To: Design
Subject: Kick-off, motorised linear slide, 200 mm stroke

Builders of small dispensing, inspection and pick-and-place machines keep asking us for a ready-to-bolt axis. We will make an enclosed, motorised linear slide module, 1,000 a year.

**Work**
- Stroke 200 mm, used lying or upright.
- Lying: 40 kg at 210 mm/s, accelerating at 1 m/s². Unloaded: 220 mm/s.
- Upright: lift 20 kg at 60 mm/s.
- Design loads at the carriage's top face: 400 N down, 200 N along the travel.
- Repeatability ±0.03 mm.
- Overrunning either end at crawl speed must do no damage.

**Room and mass**
- At most 650 long, 95 wide and 110 mm high, motor included, loose cable excluded.
- The gantries that carry it allot 5.65 kg.

**Surroundings**
- Indoors, with dry dust and light chips falling from above. No washdown.
- One shift a day of repeated moves. Relubrication must not need covers removed.

**What it must fit**
- Machine bed: M6 screws from below, two rows 68 mm apart, four per row at 100 mm pitch. Two 4 mm dowels stand 200 mm apart in one row.
- Tool plate on the carriage: two rows 63 mm apart, each with three M5 screws at 36 mm pitch and 4 mm dowels midway between them.
- Customers' limit switches clamp anywhere along the side on M3 square nuts, 5.5 x 1.8 mm. Their flag takes two M3 screws, 16 mm apart, on the carriage's side.
- The host has a two-phase stepper driver, 24 to 48 V DC, 4 A rms per phase, with a keyed four-pole socket at 5.08 mm pitch.

**Cost**
Works cost should stay under 280 euros at this volume. Spend on what the load and the repeatability need, and nowhere else.

Processes and suppliers are open. Please come back with a layout, the load figures and an honest list of anything that misses.

## Design

**What the load asks of the drive**

1. *Force.* Upright, 20 kg plus a carriage of about 1.1 kg weighs 21.1 × 9.81 = 207 N; I use 210 N. Lying, 41 kg at 1 m/s² needs only 41 N plus drag. Lifting sets the torque, and the lying move sets the speed.

2. *Screw, lead 10 mm.* Top speed is 220 × 60 / 10 = 1,320 rpm.
   - Lifting takes 210 × 0.010 / (2π × 0.9) = 0.37 N m. With acceleration and drag I allow 0.55 N m.
   - A belt moving 60 mm a turn would need 2.0 N m before drag and would move 0.3 mm a full step, so it would need a reducer.
   - A 5 mm lead doubles the speed to 2,640 rpm, where a stepper has little torque. A 20 mm lead needs over 0.9 N m and doubles the step.

3. *Motor.* A 60 mm square stepper holds 3 N m. I estimate 1 N m at lifting speed and 0.4 N m at top speed, where the lying move needs about 0.25 N m. Both are to be tested at 24 V. It drives the screw directly through a 7 N m jaw coupling. At stall it can push 2π × 0.9 × 3 / 0.010 = 1,700 N, the worst thrust on the screw's supports. On its rear sits a spring-applied brake of 1.5 N m. Without one the screw runs back under load, and a power cut could drop 20 kg on someone's hands. That load turns the screw with at most 210 × 0.010 / 2π = 0.33 N m.

4. *A rolled screw, for cost.* A ground screw buys lead accuracy, which the brief doesn't ask for. I take a rolled 16 x 10 screw, grade C7. A full step is 0.05 mm; at 1,600 pulses a turn, one pulse is 0.006 mm. With a 13.4 mm root and about 370 mm between bearings, its critical speed is about 15.1 × 10⁷ × 13.4 / 370² = 14,800 rpm.

**Fitting it into 95 mm**

5. *Motor in line.* Folded beside an 80 mm body, a 60 mm motor makes 140 mm. In line, the length is 34 brake + 105 motor + 63 coupling housing + 22 plate + 362 body + 16 plate = 602 mm.

6. *Rails under the nut.* Beside it, a 38 mm nut housing, two 27 mm blocks and two 2.5 mm walls make 97 mm. So two 12 mm rails lie 36 mm apart on the floor, with the screw above them at 52 mm. Each carries two blocks, 106 mm apart.
   - 400 N down, centred, puts 100 N on each block.
   - 200 N at the carriage top acts 41 mm above the screw: 8.2 N m / 0.106 m = 77 N, or 39 N a block. Blocks of this size are normally rated in kilonewtons.

7. *Body length.* The saddle's foot is 142 mm and covers the blocks. Add 200 stroke, two 5 mm overtravels and two 5 mm rubber pads: 362 mm.

**A body that opens for machining**

8. *Three extrusions.* The rail seats span 49.5 mm, but the top opening is only 35 mm. In a one-piece profile neither end mill nor screwdriver could reach them from above. A trough-shaped base therefore carries the rails, and two identical top profiles slide into dovetails afterwards. At this volume, dies cost less than milling the body from solid. All are 6063-T6.

9. *One rail leads.* The left rail bears on a milled shoulder, and a keel under the saddle bears on its blocks. The right rail has a 13 mm seat, 0.5 mm free each side. The saddle draws it parallel before its screws are tightened.

**Keeping the screw on the nut's line**

10. *Fixed at the motor, floating at the far end.* Two 12 x 28 x 8 angular contact bearings sit back to back in the drive plate. At the far end a 10 x 26 x 8 bearing slides in its seat: over 30 K the aluminium outgrows the steel by 11.5 × 10⁻⁶ × 362 × 30 = 0.12 mm.

11. *Plates that follow the screw.* The plates are milled 6061-T6 with 5.8 mm holes for M5 screws. The nut is run up to each plate before tightening, so the journal centres it. One dowel in an upright slot stops it turning. The plates end 0.4 mm above the underside, so only the base bears on the bed.

**Closing the slot above a moving carriage**

12. *A steel strip.* Over 210 mm of travel, a bellows that closes to a fifth of its open length still needs 52.5 mm at each end. The carriage leaves 9.5 mm there, so the slide would grow by 86 mm to 688 mm. A still strip adds no length. It is stainless 301, 47 x 0.1 mm, held on magnetic tapes.

13. *Through the carriage.* Rollers hold the strip down at both ends of the carriage, and two acetal rods lift it 8.4 mm, to pass over the table's bridge. I estimate the tightest bend at R42: 193,000 × 0.1 / (2 × 42) = 230 MPa, against an expected endurance limit of 540 MPa if its edges are rounded. Felt wipers sweep it.

14. *Load past the strip.* The tool plate sits on two pads beside the strip, 1 mm above the plastic cover.

**Oil, switches and cable**

15. Two oilers in the table's side serve the nut and, through a manifold and four equal tubes, the blocks. A side slot takes the switch nuts, which enter through a notch in the end plate. One four-core cable runs from motor to plug, and two leads run from the brake to the host; none goes to the carriage.

**Making**

- Base, top profiles, coupling housing: extruded, sawn, milled. Base and tops match in length within 0.06 mm, to keep the plates square.
- Plates, saddle, table: milled 6061-T6. The saddle's nut bore and flange seat share one set-up.
- Oil manifold: sawn flat bar, drilled. Glide rods: sawn acetal rod.
- Bearing cap, spacers, axles, rollers: turned.
- Carriage cover: moulded ABS, with side holes drilled so that the mould needs no slides.
- Strip, bumpers, wipers: die cut; the strip's edges must then be rounded. Strip clamps and window cover: laser cut.
- Bought: motor with brake, screw and nut, rails, blocks, bearings, coupling, locknut, circlip, tapes, oilers, tubes, O-rings, dowels, screws, plug.

**Assembly and service**

1. Screw down the master rail, lay in the second, slide on the blocks.
2. Fit the saddle with its manifold. Run it along and tighten the second rail beside it.
3. Pass the screw through, bolt the nut, slide in the top profiles.
4. Fit the drive head and locknut. Run the nut up and bolt the plate. At the far end, fit the bearing, its circlip and the plate, run the nut up again and bolt it.
5. Fit table, rods and strip, and clamp the strip at the motor end only.
6. Fit the rollers, run a full stroke, then clamp the slotted far end without pull. Clamped earlier, the strip is too short and creases. The same holds for a replacement.
7. Fit cover, coupling housing, coupling and motor. Tighten the hubs through the side window.

**Check against the brief**

- Stroke 200 mm: met, with 5 mm over at each end.
- 40 kg at 210 mm/s and 1 m/s², and 220 mm/s unloaded: to be tested, first at 24 V.
- 20 kg at 60 mm/s: to be tested; 0.55 N m needed, 1 N m expected.
- Design loads, 400 N and 200 N: to be tested; block loads are low. Overhung loads are not rated.
- Repeatability ±0.03 mm: to be tested. The nut's axial play counts in full when a point is approached from both sides; it isn't specified yet, and the order for the screw must limit it. Without an encoder, lost steps go unnoticed.
- Crawl-speed overrun: rubber pads at both ends; to be tested. They won't catch a falling load.
- Size: met, 602 x 82 x 97 mm against 650 x 95 x 110 mm, over the plates and the motor's cable outlet. That leaves 48 mm, should the brake turn out longer than the 34 mm I allow.
- Mass 5.65 kg: missed. I estimate 6.6 kg, 17% over. The motor alone is 1.4 kg, and its brake about 0.4 kg. A coupling housing bored to the motor's 36 mm pilot and a 20 mm far plate would add 0.14 kg, so the housing is bored to 45 mm up to the pilot's seat, and the plate is 16 mm thick. The base, saddle and drive plate must still be lightened before release. How thin they can go and stay stiff has to be worked out, and the model doesn't have it. They will hardly save 0.95 kg, so can the gantries carry more?
- Dust and chips: to be tested. This is a dust seal, not a water seal.
- One-shift duty: to be tested.
- Oiling with covers on: met; the cover leaves the table's side, with both oilers, open.
- Bed: met, M6 rows 68 mm apart at 100 mm pitch, dowel holes 200 mm apart.
- Tool plate: met, M5 rows 63 mm apart at 36 mm pitch, 4 mm dowel holes midway.
- Switches and flag: met, a 6 x 3 mm slot for the 5.5 x 1.8 mm nuts, and two M3 threads 16 mm apart.
- Driver and plug: met, a two-phase motor specified for 4 A, and a keyed four-pole plug at 5.08 mm pitch. The motor fills all four poles, so the brake has two leads of its own.
- Cost: not costed, so under 280 euros isn't shown. Suppliers' prices and works time must be added up before release. The rolled screw, extrusions, absent encoder and slide-free mould serve it.
- Holding 20 kg upright with the power off: to be tested. The brake has 1.5 N m for 0.33 N m, but how far the load sinks before it grips isn't known. The host must set the brake before it cuts the motor's current. Its stop button, or a failure of the driver's supply, must cut the brake's 24 V too: a brake left powered stays open and lets the load fall.
- Supply for the brake: missed. It takes a switched 24 V DC supply, which the brief doesn't name, and without it the brake stays on. Can the host give one?

design.py (build123d, millimetres) builds the pieces and their assembly, and ends with product, the parts list, where each made piece names the folder of its shop programs. Its other words: bodies: what moves as one, the first standing still; joins: how the copies of a body hold; joints: a tree, each at 0 in the pose drawn; flexible: thin and springy; stops: copies that meet at the end of a range; couples: gears, screws, belts and cables; cables: drawn only; order: each copy with the way it comes from, and how far; show: about six seconds of the product at work; stands: false if it is held, hung or bolted down; mounted: what a wall, door or bench holds; bends: pressed aside as the other moves; carries: the load of its use; yearly: how many are made in a year; spec: the ratings, loads, sizes and flows of such a product; aside: pushed off its place meanwhile; drives: what moves each axis; tools: tool points with their payload; unit: two parts of one bought reducer or screw; tolerances: datums, sizes and fits that matter, by piece. Part 1 of 2:

FILE: design.py
"""Enclosed ball screw linear slide: 80 wide, 200 stroke, NEMA 24 stepper with brake, 602 overall.

y runs along the screw, away from the motor; y = 0 is the inner face of the drive plate.
"""

from math import cos, degrees, radians, sin, sqrt, tan

from build123d import *


# ---- Threads and holes
PITCH = {3: 0.5, 4: 0.7, 5: 0.8, 6: 1.0}
CLEAR = {3: 3.4, 4: 4.5, 5: 5.5}
COUNTERBORE = {3: (6, 3.5), 4: (7.5, 4), 5: (9.5, 5.5)}  # diameter, depth
CAP_HEAD = {3: (5.5, 2.5), 4: (7, 3), 5: (8.5, 4)}  # ISO 4762: diameter, key
DRILL_POINT = 140
LEAD_IN, PIN_LEAD_IN = 0.5, 0.3
REAM_STOCK, REAM_ROOM, PRESS = 0.2, 1, 0.02
DOWEL_D, DOWEL_L, DOWEL_IN, DOWEL_SLOT = 4, 12, 7, 0.8  # a dowel that only clocks stands in a slot

# ---- The axis
STROKE, OVERTRAVEL, LEAD = 200, 5, 10
AXIS_Z = 52
CARRIAGE_Y = 210

# ---- Body: a base profile and two top profiles
BODY_L, BODY_W, BODY_H = 362, 80, 77
SEAM_Z, SEAM_BREAK, SHOULDER_R, EDGE_R = 62, 0.3, 2.5, 0.8
FLUTE_ZS, FLUTE_DEPTH = (21, 25, 29), 0.7
T_MOUTH = 3.3
T_LIP, T_DEPTH, T_WIDTH = 1.5, 4.5, 6  # for limit switches, on DIN 562 M3 square nuts, 5.5 x 1.8
WALL, HEAD_X, HEAD_Z = 2.5, 33, 46  # side wall and its thick head
DECK_Z, HAUNCH, TROUGH_W, TROUGH_Z = 12, 5, 10, 3
VOID_X, VOID_W, VOID_H = 25.5, 7, 5
DOVETAIL_X, DOVETAIL_NECK, DOVETAIL_FOOT, DOVETAIL_H, DOVETAIL_PLAY = 36.5, 2.4, 3.6, 3, 0.4
LOW_PORT = (8.5, 6)  # M5 screw port
HIGH_PORT = (35, 70)
PORT_D, PORT_SLIT, PORT_THREAD, PORT_BOSS = 4.2, 2.1, 16, 4.5
BASE_DOWEL = (-17, 5)  # clocks each plate about the screw
LIP_PIN, LIP_PIN_D, LIP_PIN_L, LIP_PIN_IN, LIP_BOSS = (23.5, 72), 3, 10, 6, 6.4  # holds the strip's seat at its height
OPENING_W, CEILING_Z = 35, 73.5
RECESS_W, STRIP_Z = 49, 76.5
TAPE_X, TAPE_W, TAPE_T, TAPE_PLAY = 21, 4, 1.5, 0.2

# ---- Guide: two MGN12 rails, four MGN12C blocks
# The left rail is the master: it bears on the inner flank of its seat, and its blocks on the saddle's keel.
# The right rail is free in its seat until the saddle has led it parallel.
RAIL_X, SEAT_Z, SEAT_W = 18, 10, 13
RAIL_W, RAIL_H, RAIL_L, RAIL_PITCH, RAIL_HOLES, RAIL_FLOOR, RAIL_THREAD = 12, 8, 360, 25, 14, 3.5, 5.5
DATUM_X = RAIL_W / 2 - RAIL_X
SEAT_XS = (DATUM_X - SEAT_W / 2, RAIL_X)
RACE_Z, RACE_DEPTH, RACE_PLAY = 5.7, 1, 0.03
BLOCK_W, BLOCK_L, BLOCK_STEEL_L, BLOCK_TOP, BLOCK_LIFT, BLOCK_Y = 27, 34.7, 21.7, 13, 3, 53
BLOCK_HOLES, BLOCK_THREAD = [(x, y) for x in (-10, 10) for y in (-7.5, 7.5)], 3.5
BLOCK_OIL_Z, BLOCK_OIL_DEPTH, BLOCK_DUCT = 10.5, 4, 1  # the oil hole in each end, and its duct to the races
RAIL_YS = [(k - (RAIL_HOLES - 1) / 2) * RAIL_PITCH for k in range(RAIL_HOLES)]
RAIL_SCREWS = [(side * RAIL_X, side * y) for side in (-1, 1) for y in RAIL_YS]
BLOCKS = [(x, y) for y in (-BLOCK_Y, BLOCK_Y) for x in (-RAIL_X, RAIL_X)]
BLOCK_SCREWS = [(x + u, y + v) for x, y in BLOCKS for u, v in BLOCK_HOLES]
MOUNT_X, MOUNT_PITCH, MOUNT_THREAD, MOUNT_CORE = 34, 100, 9, 11  # blind M6 in the underside, clear of the rails
MOUNTS = [(side * MOUNT_X, side * (k - 1.5) * MOUNT_PITCH) for side in (-1, 1) for k in range(4)]
MOUNT_PINS = [(-MOUNT_X, -MOUNT_PITCH), (-MOUNT_X, MOUNT_PITCH)]  # 4 H7, for the host's dowels

# ---- End plates
PLATE_W, PLATE_H, PLATE_CORNER = 82, 83, 1
PLATE_LIFT = 0.4  # the lower edge stops short of the underside, so that only the base bears on the host
DRIVE_T, END_T = 22, 16
PLATE_SCREWS = [(side * x, z) for x, z in (LOW_PORT, HIGH_PORT) for side in (-1, 1)]
PLATE_HOLE = 5.8  # ISO 273 coarse: lets the screw's journal centre the plate
DOWEL_DEPTH, LIP_PIN_DEPTH = 6, 5
END_DOWEL = (-BASE_DOWEL[0], BASE_DOWEL[1])
LIP_PINS = [(side * LIP_PIN[0], LIP_PIN[1]) for side in (1, -1)]
MOUTH_W, MOUTH_H, MOUTH_DEPTH = 51, 3.6, 12.5  # the slot for strip and clamp
CLAMP_W, CLAMP_L, CLAMP_T, CLAMP_R = 42, 11, 3, 1
CLAMP_XS, CLAMP_IN, CLAMP_HEAD_HOLE, CLAMP_THREAD = (-11.5, 11.5), CLAMP_L / 2, 8.2, 10.5
NOTCH_W, NOTCH_DEPTH, NOTCH_R = 7, 6.5, 2  # lets the square nuts into the T-slot
M3_THREAD, M4_THREAD, M5_THREAD = 7, 9.5, 11.5

# ---- Screw bearings
FIXED_BORE, FIXED_OD, FIXED_RING = 12, 28, 17.1  # 7001
FLOAT_BORE, FLOAT_OD, FLOAT_RING = 10, 26, 15.1  # 6000
BEARING_W, SHOULDER_T, SHOULDER_D = 8, 3, 23
FLOAT_JOURNAL = FLOAT_BORE + 0.01  # k5 in the inner ring
FLOAT_IN, FLOAT_SEAT, FLOAT_RELIEF_D, FLOAT_RELIEF = 1, 10.5, 20, 14
SPACER_OD, SPACER_ID, SPACER_L = 17, 12.1, 6
LOCKNUT_W, LOCKNUT_D, LOCKNUT_T, LOCK_ANGLE, LOCK_PAD_D, LOCK_PAD_T, LOCK_SCREW_L = 19, 25, 8, 45, 3.2, 2, 4  # RN12
CAP_D, CAP_T, CAP_BORE, CAP_SPIGOT, CAP_PCD = 44, 4, 18, 1.6, 37  # the cap bears on the outer rings, 0.6 clear of the plate
CAP_SCREWS = [(CAP_PCD / 2 * u, CAP_PCD / 2 * v) for u, v in ((1, 0), (0, 1), (-1, 0), (0, -1))]
REGISTER_D, REGISTER_DEPTH, SPIGOT_L, FIT = 50, 2, 1.8, 0.04

# ---- Bumpers
BUMPER_W, BUMPER_T, BUMPER_LOW, BUMPER_HIGH, BUMPER_GAP, BUMPER_HOLE, BUMPER_R = 56, 5, -29, 4, 24, 6, 2
BUMPER_GRIP = 4  # the screws' shoulders seat on the plate and squeeze the rubber by a fifth
BUMPER_SCREWS = [(-20, -8), (20, -8)]  # from the screw axis

# ---- Coupling housing
HOUSING_W, HOUSING_L, HOUSING_R = 59, 63, 2
GROOVES, GROOVE_PITCH, GROOVE_W, GROOVE_ROOT, RIB_H, BAND_W = 9, 5, 2, 56.4, 1.5, 21
GROOVE_ZS = [HOUSING_L / 2 + (k - (GROOVES - 1) / 2) * GROOVE_PITCH for k in range(GROOVES)]
CAP_ROOM_D, CAP_ROOM = 45, 58  # runs on to the seat of the motor's pilot, to save mass
HOUSING_SCREWS, HOUSING_GRIP = [(-21.5, -19), (21.5, -19), (21.5, 19), (-21.5, 19)], 32  # sunk behind the motor's flange
WINDOW_W, WINDOW_L, WINDOW_R = 28, 32, 5.5  # reaches the coupling's screws from the left
LID_W, LID_L, LID_T, LID_R, LID_PLAY = 34, 50, 2, 6, 0.3  # the window's cover
LID_YS = (-20, 20)

# ---- Motor: NEMA 24 flange, 50 mm hole square, 36 mm pilot
MOTOR_W, MOTOR_L, MOTOR_FLAT, MOTOR_RIDGE, MOTOR_EDGE_R = 60, 105, 39, 45, 1
FLANGE_T, FRONT_BELL_L, REAR_BELL_L = 8, 11, 11
STATOR_L = MOTOR_L - FRONT_BELL_L - REAR_BELL_L
MOTOR_SCREWS = [(-25, -25), (25, -25), (25, 25), (-25, 25)]
PILOT_D, PILOT_L, SHAFT_D, SHAFT_L = 36, 1.6, 8, 21
TIE_AT, TIE_SEAT, TIE_NOTCH, TIE_L = (-17.5, 26.8), 3.2, 7, 98
TIE_SCREWS = [TIE_AT, (-TIE_AT[1], TIE_AT[0]), (-TIE_AT[0], -TIE_AT[1]), (TIE_AT[1], -TIE_AT[0])]
ROTOR_D, AIR_GAP, YOKE_D, POLE_W, COIL_T, COIL_R, COIL_H = 32, 0.1, 51, 6, 3, 18.5, 6
MOTOR_BEARING_OD, MOTOR_BEARING_W, MOTOR_BEARING_IN, WAVE_T = 22, 7, 2, 0.5
LEAD_BOARD_Z, LEAD_BOARD_T, LEAD_HOLE_D, LEAD_HOLE_IN = MOTOR_L - REAR_BELL_L + COIL_T, 1, 6.5, 6.3
REAR_HOLE_D, LEAD_D = 10, 1.4
OUTLET_W, OUTLET_L, OUTLET_H, OUTLET_EAVE, OUTLET_TOP_W, OUTLET_SLOPE = 28, 21, 15, 8, 16, 9
OUTLET_SCREW_X, OUTLET_SCREW_Y, OUTLET_SEAT, CABLE_D, CABLE_UP = 11, 9, 5, 4.8, 6
BRAKE_D, BRAKE_L, BRAKE_SEAT, BRAKE_SCREW_L, BRAKE_SCREW_IN = 54, 34, 3, 35, 4
BRAKE_SCREWS = [(-15.5, -15.5), (15.5, -15.5), (15.5, 15.5), (-15.5, 15.5)]
DISC_D, DISC_T, DISC_GAP, BRAKE_SHAFT_L, BRAKE_LEAD_HOLE = 34, 5, 0.3, 14, 3.2
PLUG_POLES = [(k - 1.5) * 5.08 for k in range(4)]
PLUG_W, PLUG_DEPTH, PLUG_H, PLUG_WIRE_Z = 20.3, 18, 12, 4

# ---- Ball screw 1610 with BK12 and BF12 ends, and its flanged nut
SCREW_D, ROOT_D, BALL_D, COLLAR_D, COLLAR_L = 16, 13.4, 3.2, 14, 2
JOURNAL_L, DRIVE_SEAT_D, DRIVE_SEAT_L, TAIL_L, LOCK_THREAD = 39, 10, 15, 11, 14
CLIP_GROOVE_D, CLIP_GROOVE_W, CLIP_T, CLIP_OD = 9.6, 1.1, 1, 13.2  # DIN 471, 10 x 1
SCREW_Y = SPACER_L - SHOULDER_T
SCREW_L = BODY_L + FLOAT_IN - SCREW_Y
NUT_D, NUT_L, NUT_FLANGE_D, NUT_FLATS, NUT_FLANGE_T, NUT_PCD = 28, 47, 48, 40, 10, 38
NUT_PLAY, NUT_SEAT_L, PASSAGE_D = 0.02, 38, 18  # the nut's g6 body is piloted in the saddle
NUT_OIL_ANGLE, NUT_GROOVE = 30, 0.8  # its lube hole, in a groove round the body
NUT_SCREWS = [(NUT_PCD / 2 * cos(radians(a)), NUT_PCD / 2 * sin(radians(a))) for a in (45, 135, 225, 315)]

# ---- Jaw coupling
COUPLING_D, HUB_L, JAW_ROOM, JAW_BORE, SPIDER_BORE = 30, 11, 13, 15, 10.5
HUB_SLIT, HUB_SCREW_X, HUB_SCREW_SEAT = 1.2, 9, 3.5
COUPLING_Y = SCREW_Y - JOURNAL_L - DRIVE_SEAT_L - JAW_ROOM / 2
WINDOW_Z = -COUPLING_Y - DRIVE_T

# ---- Carriage
TABLE_Z, TABLE_H, TABLE_L, PAD_W = 78, 15, 102, 15
LOAD_X, LOAD_PITCH, LOAD_THREAD = 31.5, 18, 10
LOAD_THREADS = [(side * LOAD_X, side * k * LOAD_PITCH) for side in (-1, 1) for k in (-2, 0, 2)]
LOAD_PINS = [(side * LOAD_X, side * k * LOAD_PITCH) for side in (-1, 1) for k in (-1, 1)]
FLAG_YS, FLAG_Z, FLAG_THREAD = (28, 44), 8, 6  # M3 for a limit switch flag
OILER_Y, OILER_Z, OILER_D, OILER_L = 8, 4, 6, 6
CHANNEL_W, BRIDGE_T, BRIDGE_FLAT, BRIDGE_END, BRIDGE_R = 48, 6.5, 21.5, 35, 4.5
EAR_X, EAR_Y, EAR_H = 37.5, 64, 11
TABLE_SCREWS, TABLE_THREAD = [(-11, -14.5), (11, -14.5), (11, 14.5), (-11, 14.5)], 11
TABLE_DOWELS = [(-3, -14.5), (-3, 14.5)]  # off centre, so that the oil ways meet
COVER_L, COVER_H, COVER_R, COVER_EDGE_R, COVER_GAP = 133, 14, 2, 1.6, 0.25
COVER_WALL, COVER_INNER_R, COVER_ROOT_R, DRAFT, SHUT_OFF = 2, 0.6, 0.3, 1, 3
SINK_D, SINK_H = 5.6, 1.3  # ISO 7046 M3
SADDLE_Z = SEAT_Z + BLOCK_TOP
FOOT_W, FOOT_T = 64, 8.5
FOOT_L = BODY_L - STROKE - 2 * (OVERTRAVEL + BUMPER_T)
BOSS_W, BOSS_L, BOSS_TOP, NECK_W = 38, 70, 71, 32
KEEL_X, KEEL_W, KEEL_L, KEEL_H = BLOCK_W / 2 - RAIL_X, 7, 130, 3

# ---- Oil: the near oiler feeds the nut's lube hole; the far one feeds the four blocks through equal tubes, which meter it
OIL_WAY_D, DROP_D = 3, 2.5
NUT_DROP, GUIDE_DROP = (NUT_D / 2 * sin(radians(NUT_OIL_ANGLE)), -OILER_Y), (11.5, OILER_Y)
OIL_DROPS, NUT_DROP_L = [NUT_DROP, GUIDE_DROP], 16
SEAL_BORE, SEAL_CORD, SEAL_SEAT_D, SEAL_SEAT = 3, 1.5, 6.5, 1.2  # O-rings, squeezed by a fifth
MANIFOLD_W, MANIFOLD_L, MANIFOLD_T, MANIFOLD_UP, MANIFOLD_PLAY = 52, 30, 8, 3.5, 0.5  # let into the saddle's underside
MANIFOLD_SCREWS = [(-7, -4), (7, -4)]
GALLERY_L, GALLERY_THREAD, GALLERY_SCREW_L, BRANCH_D = 45, 6.5, 5, 1.7
TUBE_D, TUBE_BORE, TUBE_L, TUBE_IN, TUBE_SEAT_D = 2, 1, 28, 5, 2.05
TUBE_Z = SEAT_Z + BLOCK_OIL_Z
TUBE_SEATS = [(side * RAIL_X, TUBE_Z - SADDLE_Z - MANIFOLD_UP) for side in (-1, 1)]

# ---- Cover strip and its way through the carriage
# Its tightest bend, under the rollers, is about R42: 230 MPa, against an endurance limit of 540 with rounded edges
STRIP_W = 47
STRIP_T, HUMP_ANGLE, HUMP_R, CROWN_L = 0.1, 20, 75, 2
STRIP_SLOT = 2  # slots at the far end set the strip's slack
GLIDE_D, GLIDE_L, GLIDE_Y, GLIDE_PLAY = 4, 40, BRIDGE_FLAT, 0.05  # the rods form the bridge's crests
ROLLER_Y = 58.5
ROLLER_D, ROLLER_L, ROLLER_BORE, AXLE_D, AXLE_HOLE = 11, 47.4, 5.2, 5, 5.1
BARREL_L, ROLLER_END_D = 24, 9  # the ends taper, so that the roller bears only where the strip can give
ROLLER_Z = STRIP_Z + STRIP_T + ROLLER_D / 2
AXLE_UP = ROLLER_Z - TABLE_Z
COVER_SCREW_X = BODY_W / 2 - AXLE_UP * tan(radians(DRAFT))
AXLE_HOLES = [(-ROLLER_Y, AXLE_UP), (ROLLER_Y, AXLE_UP)]
AXLE_L = 75.8  # between the cover's side walls
FLAT_X, FLAT_W, FLAT_DEPTH, AXLE_SCREW_L, AXLE_THREAD = 27, 3.2, 0.5, 4, 6  # a set screw on a flat keeps each axle from turning
AXLE_SCREWS = [(FLAT_X, y) for y, _ in AXLE_HOLES]
HUMP_FOOT_Y = ROLLER_Y - (HUMP_R + STRIP_T) * tan(radians(HUMP_ANGLE / 2))
CREST_Y = CROWN_L / 2 + HUMP_R * tan(radians(HUMP_ANGLE / 2))
HUMP_H = (HUMP_FOOT_Y - CREST_Y) * tan(radians(HUMP_ANGLE))
GLIDE_UP = STRIP_Z + HUMP_H - HUMP_R + sqrt((HUMP_R - GLIDE_D / 2) ** 2 - (GLIDE_Y - CROWN_L / 2) ** 2) - TABLE_Z
STRIP_ENDS = (-CLAMP_L - CARRIAGE_Y, BODY_L + CLAMP_L - CARRIAGE_Y)
WIPER_L, WIPER_W, WIPER_T, WIPER_UP = 47, 2.5, 3, 1.1

UP = (Align.CENTER, Align.CENTER, Align.MIN)
DOWN = (Align.CENTER, Align.CENTER, Align.MAX)
CUT = Mode.SUBTRACT


# ---- Features: each cuts inward from the current locations


def on_top(z, points):
    return Locations(*[Pos(x, y, z) for x, y in points])


def on_bottom(z, points):
    return Locations(*[Pos(x, y, z) * Rot(180, 0, 0) for x, y in points])


def on_end(y, way, points):
    """Places (x, z) on a face that looks along y, the way given."""
    return Locations(*[Pos(x, y, z) * Rot(-90 * way, 0, 0) for x, z in points])


def on_side(x, way, points):
    """Places (y, z) on a face that looks along x, the way given."""
    return Locations(*[Pos(x, y, z) * Rot(0, 90 * way, 0) for y, z in points])


def radial(angle, radius, z):
    """A place whose z points away from the piece's axis."""
    return Rot(0, 0, angle) * Pos(radius, 0, z) * Rot(0, 90, 0)


def about_axis(points, height=AXIS_Z):
    return [(x, height + z) for x, z in points]


def point_length(d):
    return d / 2 / tan(radians(DRILL_POINT / 2))


def core_depth(d, thread):
    return thread + 3 * PITCH[d]


def bored(d, depth, lead_in=0):
    Cylinder(d / 2, depth, align=DOWN, mode=CUT)
    if lead_in:
        Cone(d / 2, d / 2 + lead_in, lead_in, align=DOWN, mode=CUT)


def drilled(d, depth):
    bored(d, depth)
    with Locations((0, 0, -depth)):
        Cone(0, d / 2, point_length(d), align=DOWN, mode=CUT)


def tapped(d, thread, core=None, lead_in=0):
    drilled(d - PITCH[d], core or core_depth(d, thread))
    bored(d, thread, lead_in)


def reamed(d, depth, tight=0):
    drilled(d - REAM_STOCK, depth + REAM_ROOM)
    bored(d - tight, depth, PIN_LEAD_IN)


def counterbored(d, through, hole=None):
    bored(hole or CLEAR[d], through)
    bored(*COUNTERBORE[d])


def dowel_slot(d, depth, angle):
    """A reamed hole, drawn out at that angle so that it holds its dowel one way only."""
    reamed(d, depth)
    Box(DOWEL_SLOT, d + FIT, depth, rotation=(0, 0, angle), align=DOWN, mode=CUT)
    with PolarLocations(DOWEL_SLOT / 2, 2, angle):
        bored(d + FIT, depth)


def dovetail(play):
    neck, foot, low = (DOVETAIL_NECK - play) / 2, (DOVETAIL_FOOT - play) / 2, SEAM_Z - DOVETAIL_H + play / 2
    return [(DOVETAIL_X - neck, SEAM_Z), (DOVETAIL_X - foot, low), (DOVETAIL_X + foot, low), (DOVETAIL_X + neck, SEAM_Z)]


def screw_port(at):
    """An M5 core hole, open toward the middle of the profile."""
    with Locations(at):
        Circle(PORT_D / 2, mode=CUT)
        Rectangle(PORT_BOSS, PORT_SLIT, align=(Align.MAX, Align.CENTER), mode=CUT)


def corners_at(sketch, *points):
    return [sketch.vertices().sort_by_distance((*p, 0))[0] for p in points]


# ---- Body


def base_section():
    side, inner = BODY_W / 2, BODY_W / 2 - WALL
    with BuildSketch() as section:
        Polygon((0, 0), (side, 0), (side, SEAM_Z - SEAM_BREAK), (side - SEAM_BREAK, SEAM_Z), (HEAD_X, SEAM_Z),
                (HEAD_X, HEAD_Z), (inner, HEAD_Z - inner + HEAD_X), (inner, DECK_Z + HAUNCH), (inner - HAUNCH, DECK_Z),
                (TROUGH_W / 2, DECK_Z), (TROUGH_W / 2, TROUGH_Z), (0, TROUGH_Z), align=None)
        fillet(corners_at(section, (side, 0), (TROUGH_W / 2, DECK_Z), (TROUGH_W / 2, TROUGH_Z), (HEAD_X, HEAD_Z)), EDGE_R)
        with Locations((VOID_X, SEAT_Z / 2)):
            RectangleRounded(VOID_W, VOID_H, 1.5, mode=CUT)
        with Locations((side - T_DEPTH, AXIS_Z)):
            RectangleRounded(T_DEPTH - T_LIP, T_WIDTH, 0.4, align=(Align.MIN, Align.CENTER), mode=CUT)
            Rectangle(T_DEPTH, T_MOUTH, align=(Align.MIN, Align.CENTER), mode=CUT)
        with Locations(*[(side, z) for z in FLUTE_ZS]):
            RegularPolygon(FLUTE_DEPTH, 4, mode=CUT)
        Polygon(*dovetail(0), align=None, mode=CUT)
        screw_port(LOW_PORT)
        mirror(about=Plane.YZ)
    return section.sketch


def make_base():
    with BuildPart() as base:
        extrude(Plane.XZ * base_section(), BODY_L / 2, both=True)
        with on_top(DECK_Z, [(x, 0) for x in SEAT_XS]):
            Box(SEAT_W, BODY_L, DECK_Z - SEAT_Z, align=DOWN, mode=CUT)
        with on_top(SEAT_Z, RAIL_SCREWS):
            tapped(3, RAIL_THREAD)
        with on_bottom(0, MOUNTS):
            tapped(6, MOUNT_THREAD, MOUNT_CORE)
        with on_bottom(0, MOUNT_PINS):
            reamed(DOWEL_D, DOWEL_DEPTH)
        for way in (-1, 1):
            with on_end(way * BODY_L / 2, way, PLATE_SCREWS[:2]):
                bored(5, PORT_THREAD)
            with on_end(way * BODY_L / 2, way, [BASE_DOWEL]):
                bored(DOWEL_D - PRESS, DOWEL_IN, PIN_LEAD_IN)
    return base.part


def top_section():
    side, boss_x, boss_z = BODY_W / 2, HIGH_PORT[0] - PORT_BOSS, HIGH_PORT[1] - PORT_BOSS
    with BuildSketch() as section:
        Polygon((HEAD_X, SEAM_Z), *dovetail(DOVETAIL_PLAY), (side - SEAM_BREAK, SEAM_Z), (side, SEAM_Z + SEAM_BREAK),
                (side, BODY_H), (RECESS_W / 2, BODY_H), (RECESS_W / 2, STRIP_Z), (OPENING_W / 2, STRIP_Z),
                (OPENING_W / 2, CEILING_Z), (boss_x, CEILING_Z), (boss_x, boss_z), (HEAD_X, boss_z), align=None)
        fillet(corners_at(section, (side, BODY_H)), SHOULDER_R)
        fillet(corners_at(section, (OPENING_W / 2, CEILING_Z), (boss_x, CEILING_Z), (boss_x, boss_z), (HEAD_X, boss_z)), 1)
        with Locations(LIP_PIN):
            Circle(LIP_BOSS / 2)
            Rectangle(LIP_BOSS, LIP_BOSS / 2, align=(Align.CENTER, Align.MIN))
        with Locations((TAPE_X, STRIP_Z)):
            Rectangle(TAPE_W + TAPE_PLAY, TAPE_T, align=(Align.CENTER, Align.MAX), mode=CUT)
        screw_port(HIGH_PORT)
    return section.sketch


def make_top_profile():
    with BuildPart() as profile:
        extrude(Plane.XZ * top_section(), BODY_L / 2, both=True)
        for way in (-1, 1):
            with on_end(way * BODY_L / 2, way, [HIGH_PORT]):
                bored(5, PORT_THREAD)
            with on_end(way * BODY_L / 2, way, [LIP_PIN]):
                bored(LIP_PIN_D - PRESS, LIP_PIN_IN, PIN_LEAD_IN)
    return profile.part


def make_magnetic_tape():
    with BuildPart() as tape:
        Box(TAPE_W, RAIL_L, TAPE_T, align=DOWN)
    return tape.part


# ---- End plates: the inner face lies at z = 0, and y is up


def plate_outline():
    with BuildSketch() as outline:
        with Locations((0, PLATE_LIFT)):
            Rectangle(PLATE_W, PLATE_H - PLATE_LIFT, align=(Align.CENTER, Align.MIN))
        chamfer(outline.vertices().group_by(Axis.Y)[-1], PLATE_CORNER)
    return outline.sketch


def plate_blank(thickness, dowel):
    """What both plates share: screws and dowels to the body, the strip's mouth, the bumper's threads."""
    with BuildPart() as plate:
        extrude(plate_outline(), thickness)
        with BuildSketch():
            with Locations((0, STRIP_Z + MOUTH_H / 2)):
                SlotOverall(MOUTH_W, MOUTH_H)
        extrude(amount=MOUTH_DEPTH, mode=CUT)
        clamp_screws = [(x, CLAMP_IN) for x in CLAMP_XS]
        with on_end(PLATE_H, 1, clamp_screws):
            bored(CLAMP_HEAD_HOLE, PLATE_H - STRIP_Z - CLAMP_T)
        with on_end(STRIP_Z, 1, clamp_screws):
            tapped(4, CLAMP_THREAD)
        with on_top(thickness, PLATE_SCREWS):
            counterbored(5, thickness, PLATE_HOLE)
        with on_bottom(0, [dowel]):
            dowel_slot(DOWEL_D, DOWEL_DEPTH, 90)
        with on_bottom(0, LIP_PINS):
            dowel_slot(LIP_PIN_D, LIP_PIN_DEPTH, 0)
        with on_bottom(0, about_axis(BUMPER_SCREWS)):
            tapped(4, M4_THREAD)
    return plate.part


def make_drive_plate():
    floor = DRIVE_T - REGISTER_DEPTH
    with BuildPart() as plate:
        add(plate_blank(DRIVE_T, BASE_DOWEL))
        with on_top(DRIVE_T, [(0, AXIS_Z)]):
            bored(REGISTER_D, REGISTER_DEPTH, PIN_LEAD_IN)
            bored(SHOULDER_D, DRIVE_T)
        with on_top(floor, [(0, AXIS_Z)]):
            bored(FIXED_OD, floor - SHOULDER_T, LEAD_IN)  # H7 seat for two 7001 bearings
        with on_top(floor, about_axis(CAP_SCREWS)):
            tapped(4, M4_THREAD)
        with on_top(DRIVE_T, about_axis(HOUSING_SCREWS)):
            tapped(4, M4_THREAD)
    return plate.part


def make_end_plate():
    with BuildPart() as plate:
        add(plate_blank(END_T, END_DOWEL))
        with on_bottom(0, [(0, AXIS_Z)]):
            bored(FLOAT_OD, FLOAT_SEAT, LEAD_IN)  # H7 seat in which the 6000 bearing floats
            bored(FLOAT_RELIEF_D, FLOAT_RELIEF)
        with BuildSketch():
            with Locations((-BODY_W / 2, AXIS_Z), (BODY_W / 2, AXIS_Z)):
                RectangleRounded(2 * T_DEPTH, NOTCH_W, NOTCH_R)
        extrude(amount=NOTCH_DEPTH, mode=CUT)
    return plate.part


def make_bumper():
    with BuildPart() as bumper:
        with BuildSketch() as outline:
            with Locations((0, BUMPER_LOW)):
                Rectangle(BUMPER_W, BUMPER_HIGH - BUMPER_LOW, align=(Align.CENTER, Align.MIN))
            Circle(BUMPER_GAP / 2, mode=CUT)
            Rectangle(BUMPER_GAP, BUMPER_HIGH, align=(Align.CENTER, Align.MIN), mode=CUT)
            rows = outline.vertices().group_by(Axis.Y)
            fillet(rows[0] + rows[-1], BUMPER_R)
            with Locations(*BUMPER_SCREWS):
                Circle(BUMPER_HOLE / 2, mode=CUT)
        extrude(amount=BUMPER_T)
    return bumper.part


# ---- Drive head


def make_bearing_cap():
    with BuildPart() as cap:
        Cylinder(CAP_D / 2, CAP_T, align=UP)
        chamfer(cap.edges().filter_by(GeomType.CIRCLE), PIN_LEAD_IN)
        Cylinder((FIXED_OD - FIT) / 2, CAP_SPIGOT, align=DOWN)
        chamfer(cap.edges().sort_by(Axis.Z)[0], PIN_LEAD_IN)
        Hole(CAP_BORE / 2)
        bored(SHOULDER_D, CAP_SPIGOT)
        with Locations(*CAP_SCREWS):
            Hole(CLEAR[4] / 2)
    return cap.part


def sleeve(outside, bore, length, edge=0):
    with BuildPart() as ring:
        Cylinder(outside / 2, length, align=UP)
        if bore:
            Hole(bore / 2)
        if edge:
            chamfer(ring.edges().filter_by(GeomType.CIRCLE), edge)
    return ring.part


def make_spacer():
    return sleeve(SPACER_OD, SPACER_ID, SPACER_L, PIN_LEAD_IN)


def housing_section():
    with BuildSketch() as section:
        RectangleRounded(HOUSING_W, HOUSING_W, HOUSING_R)
        with PolarLocations(HOUSING_W / 2 - RIB_H / 2, 2, 90):
            Trapezoid(BAND_W + 2 * RIB_H, RIB_H, 45, rotation=90, mode=CUT)
    return section.sketch


def make_coupling_housing():
    with BuildPart() as housing:
        extrude(housing_section(), HOUSING_L)
        with BuildSketch(*[Plane.XY.offset(z) for z in GROOVE_ZS]):
            Rectangle(HOUSING_W + RIB_H, HOUSING_W + RIB_H)
            RectangleRounded(GROOVE_ROOT, GROOVE_ROOT, HOUSING_R, mode=CUT)
        extrude(amount=GROOVE_W / 2, both=True, mode=CUT)
        Cylinder((REGISTER_D - FIT) / 2, SPIGOT_L, align=DOWN)
        chamfer(housing.edges().sort_by(Axis.Z)[0], PIN_LEAD_IN)
        with on_bottom(-SPIGOT_L, [(0, 0)]):
            bored(CAP_ROOM_D, SPIGOT_L + CAP_ROOM)
        with on_top(HOUSING_L, [(0, 0)]):
            bored(PILOT_D, HOUSING_L, LEAD_IN)  # H7 for the NEMA 24 pilot
        with on_top(HOUSING_L, HOUSING_SCREWS):
            bored(CLEAR[4], HOUSING_L)
            bored(COUNTERBORE[4][0], HOUSING_L - HOUSING_GRIP)
        with on_top(HOUSING_L, MOTOR_SCREWS):
            tapped(4, M4_THREAD)
        with BuildSketch(Plane.YZ):
            with Locations((0, WINDOW_Z)):
                RectangleRounded(WINDOW_W, WINDOW_L, WINDOW_R)
        extrude(amount=-HOUSING_W, mode=CUT)
        with BuildSketch(Plane.YZ.offset(-HOUSING_W / 2)):
            with Locations((0, WINDOW_Z)):
                RectangleRounded(LID_W + 2 * LID_PLAY, LID_L + 2 * LID_PLAY, LID_R + LID_PLAY)
        extrude(amount=LID_T, mode=CUT)
        with on_side(LID_T - HOUSING_W / 2, -1, [(0, WINDOW_Z + y) for y in LID_YS]):
            bored(3, HOUSING_W / 2)
    return housing.part


def make_window_cover():
    with BuildPart() as lid:
        with BuildSketch():
            RectangleRounded(LID_W, LID_L, LID_R)
        extrude(amount=LID_T)
        with on_top(LID_T, [(0, y) for y in LID_YS]):
            CounterSinkHole(CLEAR[3] / 2, SINK_D / 2, LID_T, 90)
    return lid.part


# ---- Carriage: each piece stands on z = 0


def make_saddle():
    axis, top = AXIS_Z - SADDLE_Z, TABLE_Z - SADDLE_Z
    with BuildPart() as saddle:
        with Locations((KEEL_X + KEEL_W / 2, 0)):
            Box(KEEL_W, KEEL_L, KEEL_H, align=DOWN)
        chamfer(saddle.edges().group_by(Axis.Z)[0], PIN_LEAD_IN)
        Box(FOOT_W, FOOT_L, FOOT_T, align=UP)
        Box(BOSS_W, BOSS_L, BOSS_TOP - SADDLE_Z, align=UP)
        Box(NECK_W, BOSS_L, top, align=UP)
        with on_top(MANIFOLD_UP, [(0, 0)]):
            Box(FOOT_W, MANIFOLD_L + 2 * MANIFOLD_PLAY, MANIFOLD_T, align=DOWN, mode=CUT)
        with on_end(-BOSS_L / 2, -1, [(0, axis)]):
            bored(NUT_D, NUT_SEAT_L, LEAD_IN)  # H7 for the 1610 nut
            bored(PASSAGE_D, BOSS_L)
        with on_end(-BOSS_L / 2, -1, about_axis(NUT_SCREWS, axis)):
            tapped(5, M5_THREAD)
        with on_top(FOOT_T, BLOCK_SCREWS):
            counterbored(3, FOOT_T)
        with on_top(top, TABLE_SCREWS):
            tapped(4, TABLE_THREAD)
        with on_top(top, TABLE_DOWELS):
            reamed(DOWEL_D, DOWEL_IN, PRESS)
        with on_top(top, OIL_DROPS):
            bored(SEAL_SEAT_D, SEAL_SEAT)
        with on_top(top, [NUT_DROP]):
            drilled(OIL_WAY_D, NUT_DROP_L)
        with on_bottom(MANIFOLD_UP, [GUIDE_DROP]):
            bored(SEAL_SEAT_D, SEAL_SEAT)
            bored(OIL_WAY_D, top)
        with on_bottom(MANIFOLD_UP, MANIFOLD_SCREWS):
            tapped(4, M4_THREAD)
    return saddle.part


def make_oil_manifold():
    """Hangs from z = 0. A cross gallery joins the inlet to a branch over each rail, with a tube at each end."""
    with BuildPart() as manifold:
        Box(MANIFOLD_W, MANIFOLD_L, MANIFOLD_T, align=DOWN)
        with on_top(0, MANIFOLD_SCREWS):
            bored(CLEAR[4], MANIFOLD_T)
        with on_top(0, [GUIDE_DROP]):
            bored(DROP_D, MANIFOLD_T / 2)
        with on_side(MANIFOLD_W / 2, 1, [(OILER_Y, -MANIFOLD_T / 2)]):
            tapped(5, GALLERY_THREAD, GALLERY_L)
        for way in (-1, 1):
            with on_end(way * MANIFOLD_L / 2, way, TUBE_SEATS):
                bored(TUBE_SEAT_D, TUBE_IN, PIN_LEAD_IN)
                bored(BRANCH_D, MANIFOLD_L / 2)
    return manifold.part


def table_plan():
    with BuildSketch() as plan:
        Rectangle(BODY_W, TABLE_L)
        Rectangle(2 * EAR_X, 2 * EAR_Y)
        with Locations((0, -EAR_Y), (0, EAR_Y)):
            RectangleRounded(CHANNEL_W, 2 * (EAR_Y - BRIDGE_END), BRIDGE_R, mode=CUT)
    return plan.sketch


def make_table():
    ramp_end = BRIDGE_FLAT + BRIDGE_T / tan(radians(HUMP_ANGLE))
    with BuildPart() as table:
        extrude(table_plan(), TABLE_H)
        with on_top(EAR_H, [(0, -EAR_Y), (0, EAR_Y)]):
            Box(BODY_W, 2 * EAR_Y - TABLE_L, TABLE_H, align=UP, mode=CUT)
        with on_top(COVER_H - COVER_WALL, [(0, 0)]):
            Box(BODY_W - 2 * PAD_W, TABLE_L, TABLE_H, align=UP, mode=CUT)  # ledges under the cover
        with BuildSketch(Plane.YZ):
            Polygon((-ramp_end, 0), (-BRIDGE_FLAT, BRIDGE_T), (BRIDGE_FLAT, BRIDGE_T), (ramp_end, 0),
                    (ramp_end, TABLE_H), (-ramp_end, TABLE_H), align=None)
        extrude(amount=CHANNEL_W / 2, both=True, mode=CUT)  # the strip's way over the bridge
        with BuildSketch(Plane.XY.offset(GLIDE_UP - GLIDE_D / 2)):
            with Locations((0, -GLIDE_Y), (0, GLIDE_Y)):
                SlotCenterToCenter(GLIDE_L, GLIDE_D + GLIDE_PLAY)
        extrude(amount=GLIDE_D, mode=CUT)
        with on_top(TABLE_H, LOAD_THREADS):
            tapped(5, LOAD_THREAD, lead_in=PIN_LEAD_IN)
        with on_top(TABLE_H, LOAD_PINS):
            reamed(DOWEL_D, DOWEL_DEPTH)
        with on_top(BRIDGE_T, TABLE_SCREWS):
            counterbored(4, BRIDGE_T)
        with on_bottom(0, TABLE_DOWELS):
            bored(DOWEL_D, BRIDGE_T, PIN_LEAD_IN)
        with BuildSketch():
            with Locations(TABLE_DOWELS[1]):
                SlotCenterToCenter(DOWEL_SLOT, DOWEL_D + FIT, rotation=90)
        extrude(amount=BRIDGE_T, mode=CUT)
        with on_side(EAR_X, 1, AXLE_HOLES):
            bored(AXLE_HOLE, 2 * EAR_X)
        with on_top(EAR_H, AXLE_SCREWS):
            bored(3, AXLE_THREAD)
        with on_side(BODY_W / 2, 1, [(y, FLAG_Z) for y in FLAG_YS]):
            tapped(3, FLAG_THREAD)
        for x, y in OIL_DROPS:
            with on_side(BODY_W / 2, 1, [(y, OILER_Z)]):
                reamed(OILER_D, OILER_L, PRESS)
                drilled(OIL_WAY_D, BODY_W / 2 - x + DROP_D / 2)
        with on_bottom(0, OIL_DROPS):
            drilled(DROP_D, OILER_Z)
    return table.part


def cover_room():
    """The hollow under the cover, open at both sides between the end caps, and notched for the wipers."""
    height = COVER_H - COVER_WALL
    with BuildPart() as room:
        with BuildSketch():
            RectangleRounded(BODY_W - 2 * COVER_WALL, COVER_L - 2 * COVER_WALL, COVER_INNER_R)
        extrude(amount=height, taper=DRAFT)
        fillet(room.edges().group_by(Axis.Z)[-1], COVER_ROOT_R)
        with BuildSketch(Plane.YZ):
            foot = TABLE_L + 2 * COVER_GAP + 2 * height * tan(radians(SHUT_OFF))
            Trapezoid(foot, height, 90 - SHUT_OFF, align=(Align.CENTER, Align.MIN))
        extrude(amount=BODY_W, both=True)
        with BuildSketch(Plane.XZ):
            Trapezoid(WIPER_L + 2 * COVER_GAP, WIPER_UP, 90 - SHUT_OFF, align=(Align.CENTER, Align.MIN))
        extrude(amount=COVER_L, both=True)
    return room.part


def cover_moulding():
    with BuildPart() as cover:
        with BuildSketch():
            RectangleRounded(BODY_W, COVER_L, COVER_R)
        extrude(amount=COVER_H, taper=DRAFT)
        fillet(cover.edges().group_by(Axis.Z)[-1], COVER_EDGE_R)
        add(cover_room(), mode=CUT)
        with Locations((-BODY_W / 2, 0), (BODY_W / 2, 0)):
            Box(2 * (PAD_W + COVER_GAP), TABLE_L + 2 * COVER_GAP, TABLE_H, align=UP, mode=CUT)
    return cover.part


def make_carriage_cover():
    with BuildPart() as cover:
        add(cover_moulding())
        for way in (-1, 1):
            with on_side(way * COVER_SCREW_X, way, AXLE_HOLES):
                CounterSinkHole(CLEAR[3] / 2, SINK_D / 2, 2 * COVER_WALL, 90)
    return cover.part


def make_strip_roller():
    taper = (ROLLER_L - BARREL_L) / 2
    with BuildPart() as roller:
        with BuildSketch(Plane.XZ):
            Polygon((0, 0), (ROLLER_END_D / 2, 0), (ROLLER_D / 2, taper), (ROLLER_D / 2, taper + BARREL_L),
                    (ROLLER_END_D / 2, ROLLER_L), (0, ROLLER_L), align=None)
        revolve(axis=Axis.Z)
        with on_top(ROLLER_L, [(0, 0)]):
            bored(ROLLER_BORE, ROLLER_L, PIN_LEAD_IN)
        with on_bottom(0, [(0, 0)]):
            bored(ROLLER_BORE, ROLLER_L, PIN_LEAD_IN)
    return roller.part


def make_roller_axle():
    with BuildPart() as axle:
        add(sleeve(AXLE_D, 0, AXLE_L, PIN_LEAD_IN))
        with on_top(AXLE_L, [(0, 0)]):
            tapped(3, M3_THREAD)
        with on_bottom(0, [(0, 0)]):
            tapped(3, M3_THREAD)
        with on_side(-AXLE_D / 2, -1, [(0, AXLE_L / 2 + side * FLAT_X) for side in (-1, 1)]):
            Box(FLAT_W, AXLE_D, FLAT_DEPTH, align=DOWN, mode=CUT)  # at both ends, so that it goes in either way
    return axle.part


def make_glide_rod():
    return sleeve(GLIDE_D, 0, GLIDE_L)


def make_wiper():
    with BuildPart() as wiper:
        Box(WIPER_L, WIPER_W, WIPER_T, align=UP)
    return wiper.part


def make_cover_strip():
    """Flat when free."""
    skew = STRIP_T * tan(radians(HUMP_ANGLE / 2))
    under = [(-HUMP_FOOT_Y, 0), (-CREST_Y, HUMP_H), (CREST_Y, HUMP_H), (HUMP_FOOT_Y, 0)]
    over = [(y + (skew if y > 0 else -skew), z + STRIP_T) for y, z in under]
    near, far = STRIP_ENDS
    with BuildPart() as strip:
        with BuildSketch(Plane.YZ) as side:
            Polygon((near, 0), *under, (far, 0), (far, STRIP_T), *over[::-1], (near, STRIP_T), align=None)
            fillet(corners_at(side, under[1], under[2], over[0], over[3]), HUMP_R)
            fillet(corners_at(side, under[0], under[3], over[1], over[2]), HUMP_R + STRIP_T)
        extrude(amount=STRIP_W / 2, both=True)
        with BuildSketch():
            with Locations(*[(x, near + CLAMP_IN) for x in CLAMP_XS]):
                Circle(CLEAR[4] / 2)
            with Locations(*[(x, far - CLAMP_IN) for x in CLAMP_XS]):
                SlotCenterToCenter(STRIP_SLOT, CLEAR[4], rotation=90)
        extrude(amount=STRIP_T, mode=CUT)
    return strip.part


def make_strip_clamp():
    with BuildPart() as clamp:
        with BuildSketch():
            RectangleRounded(CLAMP_W, CLAMP_L, CLAMP_R)
            with Locations(*[(x, 0) for x in CLAMP_XS]):
                Circle(CLEAR[4] / 2, mode=CUT)
        extrude(amount=CLAMP_T)
    return clamp.part


# ---- Bought: guide, ball screw, bearings, coupling


def rail_section(play=0):
    with BuildSketch() as section:
        Rectangle(RAIL_W + 2 * play, RAIL_H + play, align=(Align.CENTER, Align.MIN))
        with Locations(*[(side * (RAIL_W / 2 + play), RACE_Z) for side in (-1, 1)]):
            RegularPolygon(RACE_DEPTH, 4, mode=CUT)
    return section.sketch


def make_rail():
    with BuildPart() as rail:
        extrude(Plane.XZ * rail_section(), RAIL_L / 2, both=True)
        with on_top(RAIL_H, [(0, y) for y in RAIL_YS]):
            CounterBoreHole(3.5 / 2, 6 / 2, RAIL_H - RAIL_FLOOR)
    return rail.part


def make_guide_block():
    with BuildPart() as block:
        with Locations((0, 0, BLOCK_LIFT)):
            Box(BLOCK_W, BLOCK_STEEL_L, BLOCK_TOP - BLOCK_LIFT, align=UP)
            Box(BLOCK_W - 0.6, BLOCK_L, BLOCK_TOP - BLOCK_LIFT - 0.5, align=UP)  # ball returns and end seals
        extrude(Plane.XZ * rail_section(RACE_PLAY), BLOCK_L, both=True, mode=CUT)
        with on_top(BLOCK_TOP, BLOCK_HOLES):
            bored(3, BLOCK_THREAD + 0.5)
        for way in (-1, 1):
            with on_end(way * BLOCK_L / 2, way, [(0, BLOCK_OIL_Z)]):
                bored(TUBE_D, BLOCK_OIL_DEPTH, PIN_LEAD_IN)
            with BuildSketch(Plane.XZ.offset(way * (BLOCK_L / 2 - BLOCK_OIL_DEPTH))):
                with Locations((0, (BLOCK_OIL_Z + RACE_Z) / 2)):
                    Rectangle(RAIL_W + 4 * BLOCK_DUCT, BLOCK_OIL_Z - RACE_Z + BLOCK_DUCT)
                    Rectangle(RAIL_W + 2 * BLOCK_DUCT, BLOCK_OIL_Z - RACE_Z - BLOCK_DUCT, mode=CUT)
            extrude(amount=BLOCK_DUCT / 2, both=True, mode=CUT)
    return block.part


def make_ball_screw():
    """z = 0 at the thrust shoulder; the drive end points to -z."""
    track_r, track_l = (ROOT_D + BALL_D) / 2, SCREW_L - COLLAR_L
    with BuildPart() as turn:
        with BuildLine():
            helix = Helix(LEAD, LEAD, track_r)
        with BuildSketch(Plane.XZ):
            with Locations((track_r, 0)):
                Circle(BALL_D / 2)
        sweep(path=helix, is_frenet=True)
    with BuildPart() as screw:
        Cylinder(SCREW_D / 2, track_l, align=UP, rotation=(0, 0, 90))
        with Locations(*[(0, 0, LEAD * (k + 0.45)) for k in range(int(track_l // LEAD))]):
            add(turn.part, mode=CUT)
        with Locations((0, 0, track_l)):
            Cylinder(COLLAR_D / 2, COLLAR_L, align=UP)
            Cylinder(FLOAT_JOURNAL / 2, COLLAR_L + TAIL_L, align=UP)
        chamfer(screw.edges().sort_by(Axis.Z)[-1], LEAD_IN)
        Cylinder(FIXED_BORE / 2, JOURNAL_L, align=DOWN)
        chamfer(screw.edges().sort_by(Axis.Z)[0], LEAD_IN)
        Cylinder(DRIVE_SEAT_D / 2, JOURNAL_L + DRIVE_SEAT_L, align=DOWN)
        chamfer(screw.edges().sort_by(Axis.Z)[0], LEAD_IN)
        with Locations((0, 0, SCREW_L + BEARING_W)):
            add(sleeve(SCREW_D, CLIP_GROOVE_D, CLIP_GROOVE_W), mode=CUT)
    return screw.part


def make_ball_nut():
    """z = 0 at the flange's seating face."""
    with BuildPart() as nut:
        with BuildSketch():
            Circle(NUT_FLANGE_D / 2)
            Rectangle(NUT_FLANGE_D, NUT_FLATS, mode=Mode.INTERSECT)
            with Locations(*NUT_SCREWS, (-NUT_PCD / 2, 0), (NUT_PCD / 2, 0)):
                Circle(CLEAR[5] / 2, mode=CUT)
        extrude(amount=-NUT_FLANGE_T)
        Cylinder((NUT_D - NUT_PLAY) / 2, NUT_L - NUT_FLANGE_T, align=UP)
        chamfer(nut.edges().sort_by(Axis.Z)[-1], LEAD_IN)
        Hole(SCREW_D / 2 + RACE_PLAY)
        with Locations((0, 0, BOSS_L / 2 - OILER_Y - OIL_WAY_D / 2)):
            add(sleeve(NUT_FLANGE_D, NUT_D - 2 * NUT_GROOVE, OIL_WAY_D), mode=CUT)
        with Locations(radial(90 + NUT_OIL_ANGLE, NUT_D / 2, BOSS_L / 2 - OILER_Y)):
            bored(DROP_D, NUT_D / 2)
    return nut.part


def make_inner_ring(bore, ring):
    return sleeve(ring, bore, BEARING_W)


def make_outer_ring(ring, outside):
    """With its balls and seals."""
    return sleeve(outside, ring + 0.1, BEARING_W, PIN_LEAD_IN)


def make_circlip():
    with BuildPart() as clip:
        with BuildSketch():
            Circle(CLIP_OD / 2)
            with Locations((-2.2, 5.6), (2.2, 5.6)):
                Circle(1.45)
            Circle(CLIP_GROOVE_D / 2, mode=CUT)
            Rectangle(1.4, CLIP_OD, align=(Align.CENTER, Align.MIN), mode=CUT)
        extrude(amount=CLIP_T)
    return clip.part


def jaws(count):
    """Sectors of 45 degrees between the spider's lobes."""
    reach = COUPLING_D * tan(radians(22.5))
    with BuildSketch() as sectors:
        with PolarLocations(0, count, 45):
            Polygon((0, 0), (COUPLING_D, -reach), (COUPLING_D, reach), align=None)
        Circle(COUPLING_D / 2, mode=Mode.INTERSECT)
        Circle(JAW_BORE / 2, mode=CUT)
    return sectors.sketch


def make_coupling_hub(bore):
    """z = 0 in the middle of the coupling."""
    middle = (JAW_ROOM + HUB_L) / 2
    with BuildPart() as hub:
        extrude(Plane.XY.offset(JAW_ROOM / 2) * jaws(2), 1 - JAW_ROOM)
        with Locations((0, 0, middle)):
            Cylinder(COUPLING_D / 2, HUB_L)
            Box(COUPLING_D, HUB_SLIT, HUB_L, align=(Align.MIN, Align.CENTER, Align.CENTER), mode=CUT)
        Hole(bore / 2)
        with on_end(-COUPLING_D / 2, -1, [(HUB_SCREW_X, middle)]):
            bored(COUNTERBORE[4][0], COUPLING_D / 2 - HUB_SCREW_SEAT)
            bored(CLEAR[4], COUPLING_D / 2)
            bored(4, COUPLING_D)
    return hub.part


def make_coupling_spider():
    with BuildPart() as spider:
        Cylinder(COUPLING_D / 2 - 0.25, JAW_ROOM)
        extrude(jaws(4), JAW_ROOM, both=True, mode=CUT)
        Hole(SPIDER_BORE / 2)
    return spider.part


def make_oiler():
    """Press-in ball oiler; an oil gun's nozzle pushes the ball back."""
    with BuildPart() as oiler:
        Cylinder(OILER_D / 2, OILER_L, align=DOWN)
        chamfer(oiler.edges().filter_by(GeomType.CIRCLE), PIN_LEAD_IN)
        bored(2.4, OILER_L, PIN_LEAD_IN)
        with Locations((0, 0, -1.6)):
            Sphere(1.5)
    return oiler.part


def make_o_ring():
    with BuildPart() as ring:
        Torus((SEAL_BORE + SEAL_CORD) / 2, SEAL_CORD / 2)
    return ring.part


# ---- Bought: the stepper motor. z = 0 on its flange, +z toward its rear, y up


def motor_section():
    with BuildSketch() as section:
        Rectangle(MOTOR_W, MOTOR_FLAT)
        Rectangle(MOTOR_FLAT, MOTOR_W)
        Rectangle(MOTOR_RIDGE, MOTOR_RIDGE)  # leaves a ridge in each hollow corner
        fillet(section.vertices(), MOTOR_EDGE_R)
    return section.sketch


def make_motor_front_bell():
    with BuildPart() as bell:
        with BuildSketch():
            RectangleRounded(MOTOR_W, MOTOR_W, HOUSING_R)
        extrude(amount=FLANGE_T)
        chamfer(bell.edges().group_by(Axis.Z)[0], LEAD_IN)
        extrude(motor_section(), FRONT_BELL_L)
        Cylinder((PILOT_D - FIT) / 2, PILOT_L, align=DOWN)
        with BuildSketch():
            with PolarLocations(0, 4):
                with Locations((TIE_AT[0], MOTOR_W / 2)):
                    SlotCenterToCenter(MOTOR_W - 2 * TIE_AT[1], TIE_NOTCH, rotation=90)
        extrude(amount=TIE_SEAT, mode=CUT)
        with on_top(FRONT_BELL_L, [(0, 0)]):
            bored(YOKE_D, COIL_T + 0.5)
            bored(MOTOR_BEARING_OD, FRONT_BELL_L - MOTOR_BEARING_IN)
        Hole(REAR_HOLE_D / 2)
        with Locations(*MOTOR_SCREWS):
            Hole(CLEAR[4] / 2)
        with Locations(*TIE_SCREWS):
            Hole(3.1 / 2)
    return bell.part


def make_motor_stator():
    with BuildPart() as stator:
        extrude(Plane.XY.offset(FRONT_BELL_L) * motor_section(), STATOR_L)
        ends = stator.edges().group_by(Axis.Z)
        chamfer(ends[0] + ends[-1], 0.2)
        with BuildSketch():
            Circle(YOKE_D / 2)
            Circle(COIL_R - 1, mode=CUT)
            with PolarLocations(COIL_R, 8):
                Rectangle(COIL_R, POLE_W, mode=CUT)
            with PolarLocations(ROTOR_D / 2, 8, 22.5):
                Rectangle(POLE_W, 2)
            Circle(ROTOR_D / 2 + AIR_GAP)
            with Locations(*TIE_SCREWS):
                Circle(3.1 / 2)
        extrude(amount=MOTOR_L, mode=CUT)
    return stator.part

def make_motor_winding():
    """Eight coils, joined into two phases on a ring board at the rear."""
    with BuildPart() as coil:
        with BuildSketch(Plane.YZ.offset(COIL_R)):
            with Locations((0, FRONT_BELL_L + STATOR_L / 2)):
                RectangleRounded(POLE_W + 2 * COIL_T, STATOR_L + 2 * COIL_T, COIL_T)
                Rectangle(POLE_W, STATOR_L, mode=CUT)
        extrude(amount=COIL_H)
    with BuildPart() as winding:
        with Locations((0, 0, LEAD_BOARD_Z)):
            add(sleeve(YOKE_D - 0.4, 2 * COIL_R - 1, LEAD_BOARD_T))
        with PolarLocations(0, 8):
            add(coil.part)
    return winding.part


def make_motor_rear_bell():
    with BuildPart() as bell:
        extrude(Plane.XY.offset(MOTOR_L) * motor_section(), -REAR_BELL_L)
        chamfer(bell.edges().group_by(Axis.Z)[-1], LEAD_IN)
        with on_bottom(MOTOR_L - REAR_BELL_L, [(0, 0)]):
            bored(YOKE_D, COIL_T + 2)
            bored(MOTOR_BEARING_OD, REAR_BELL_L - MOTOR_BEARING_IN + WAVE_T)
            bored(REAR_HOLE_D, REAR_BELL_L)
        with on_bottom(MOTOR_L - REAR_BELL_L, TIE_SCREWS):
            bored(3, REAR_BELL_L - 2)
        with on_end(MOTOR_W / 2, 1, [(0, MOTOR_L - LEAD_HOLE_IN)]):
            bored(LEAD_HOLE_D, MOTOR_W / 2 - COIL_R)  # way of the leads
        with on_end(MOTOR_W / 2, 1, [(side * OUTLET_SCREW_X, MOTOR_L - OUTLET_SCREW_Y) for side in (-1, 1)]):
            bored(2.5, 4)
        with on_top(MOTOR_L, BRAKE_SCREWS):
            bored(3, BRAKE_SCREW_IN + 0.5)
    return bell.part


def make_motor_rotor():
    stack = STATOR_L / 4
    with BuildPart() as rotor:
        with Locations((0, 0, -SHAFT_L)):
            add(sleeve(SHAFT_D, 0, SHAFT_L + MOTOR_L + BRAKE_SHAFT_L, LEAD_IN))
        with Locations((0, SHAFT_D - 0.5, -SHAFT_L)):
            Box(SHAFT_D, SHAFT_D, 15, align=UP, mode=CUT)  # the shaft's flat
        with Locations(*[(0, 0, FRONT_BELL_L + (k + 0.5) * stack) for k in range(4)]):
            Cylinder(ROTOR_D / 2, stack - 2)  # four magnet stacks
        with Locations((0, 0, MOTOR_L + DISC_GAP)):
            Cylinder(DISC_D / 2, DISC_T, align=UP)  # the brake's disc
    return rotor.part


def make_motor_brake():
    """Stands on the rear bell at z = 0; its springs grip the rotor's disc when the power is off."""
    with BuildPart() as brake:
        Cylinder(BRAKE_D / 2, BRAKE_L, align=UP)
        chamfer(brake.edges().sort_by(Axis.Z)[-1], LEAD_IN)
        with on_bottom(0, [(0, 0)]):
            bored(DISC_D + 1, DISC_T + 2 * DISC_GAP)
            bored(REAR_HOLE_D, BRAKE_SHAFT_L + 1)
        with on_top(BRAKE_L, BRAKE_SCREWS):
            bored(6.5, BRAKE_SEAT)
            bored(3.1, BRAKE_L)
        with on_side(BRAKE_D / 2, 1, [(0, BRAKE_L / 2)]):
            bored(BRAKE_LEAD_HOLE, 6)  # way of the leads
    return brake.part


def make_cable_outlet():
    """Stands on z = 0, its back at y = 0."""
    with BuildPart() as outlet:
        with BuildSketch(Plane.XZ):
            Polygon((0, 0), (OUTLET_W / 2, 0), (OUTLET_W / 2, OUTLET_EAVE), (OUTLET_TOP_W / 2, OUTLET_H), (0, OUTLET_H), align=None)
            mirror(about=Plane.YZ)
        extrude(amount=-OUTLET_L)
        with BuildSketch(Plane.YZ):
            Polygon((0, OUTLET_EAVE), (OUTLET_SLOPE, OUTLET_H), (0, OUTLET_H), align=None)
        extrude(amount=OUTLET_W, both=True, mode=CUT)
        with on_top(OUTLET_H, [(side * OUTLET_SCREW_X, OUTLET_SCREW_Y) for side in (-1, 1)]):
            bored(6.5, OUTLET_H - OUTLET_SEAT)
            bored(2.7, OUTLET_H)
        with Locations((0, OUTLET_L / 2 + 1)):
            Box(OUTLET_TOP_W - 4, OUTLET_L - 7, CABLE_UP + CABLE_D, align=UP, mode=CUT)
        with on_end(OUTLET_L, 1, [(0, CABLE_UP)]):
            bored(CABLE_D + 0.1, 3)
    return outlet.part


def make_motor_plug():
    """Pluggable terminal, 5.08 pitch; the leads enter at x = 0."""
    with BuildPart() as plug:
        Box(PLUG_DEPTH / 2, PLUG_W, PLUG_H, align=(Align.MIN, Align.CENTER, Align.MIN))
        with BuildSketch(Plane.YZ):
            with Locations(*[(y, PLUG_WIRE_Z) for y in PLUG_POLES]):
                Trapezoid(4.6, 5, 80)  # keyed noses
        extrude(amount=PLUG_DEPTH)
        with on_side(0, -1, [(y, PLUG_WIRE_Z) for y in PLUG_POLES]):
            bored(2.8, 2)
        with on_top(PLUG_H, [(PLUG_DEPTH / 4, y) for y in PLUG_POLES]):
            bored(3.5, 2)
    return plug.part


# ---- Bought: screws. The head bears on z = 0, and the shank points to -z


def hex_socket(key, top, depth):
    with BuildSketch(Plane.XY.offset(top)) as socket:
        RegularPolygon(key / 2, 6, major_radius=False)
    extrude(socket.sketch, -depth, mode=CUT)


def cross_recess(d, top):
    with Locations(Pos(0, 0, top), Pos(0, 0, top) * Rot(0, 0, 90)):
        Box(d, d / 4, d / 3, align=DOWN, mode=CUT)


def make_cap_screw(d, length, low=False):
    """ISO 4762, or DIN 7984 with a low head."""
    (head, key), height = CAP_HEAD[d], 0.7 * d if low else d
    with BuildPart() as screw:
        Cylinder(head / 2, height, align=UP)
        Cylinder(d / 2, length, align=DOWN)
        rims = screw.edges().filter_by(GeomType.CIRCLE).sort_by(Axis.Z)
        chamfer([rims[0], rims[-1]], d / 10)
        hex_socket(key - 0.5 * low, height, 0.55 * d)
    return screw.part


def make_shoulder_screw():
    """DIN 923 M4 x 4."""
    with BuildPart() as screw:
        Cylinder(8.5 / 2, 2.4, align=UP)
        Cylinder(5.5 / 2, BUMPER_GRIP, align=DOWN)
        Cylinder(4 / 2, BUMPER_GRIP + 6, align=DOWN)
        rims = screw.edges().filter_by(GeomType.CIRCLE).sort_by(Axis.Z)
        chamfer([rims[0], rims[-1]], 0.4)
        with Locations(screw.faces().sort_by(Axis.Z)[-1]):
            Box(10, 1.2, 1.2, align=DOWN, mode=CUT)
    return screw.part


def make_pan_screw(d, length):
    with BuildPart() as screw:
        Cylinder(0.93 * d, 0.8 * d, align=UP)
        fillet(screw.edges().sort_by(Axis.Z)[-1], d / 3)
        Cylinder(d / 2, length, align=DOWN)
        cross_recess(d, 0.8 * d)
    return screw.part
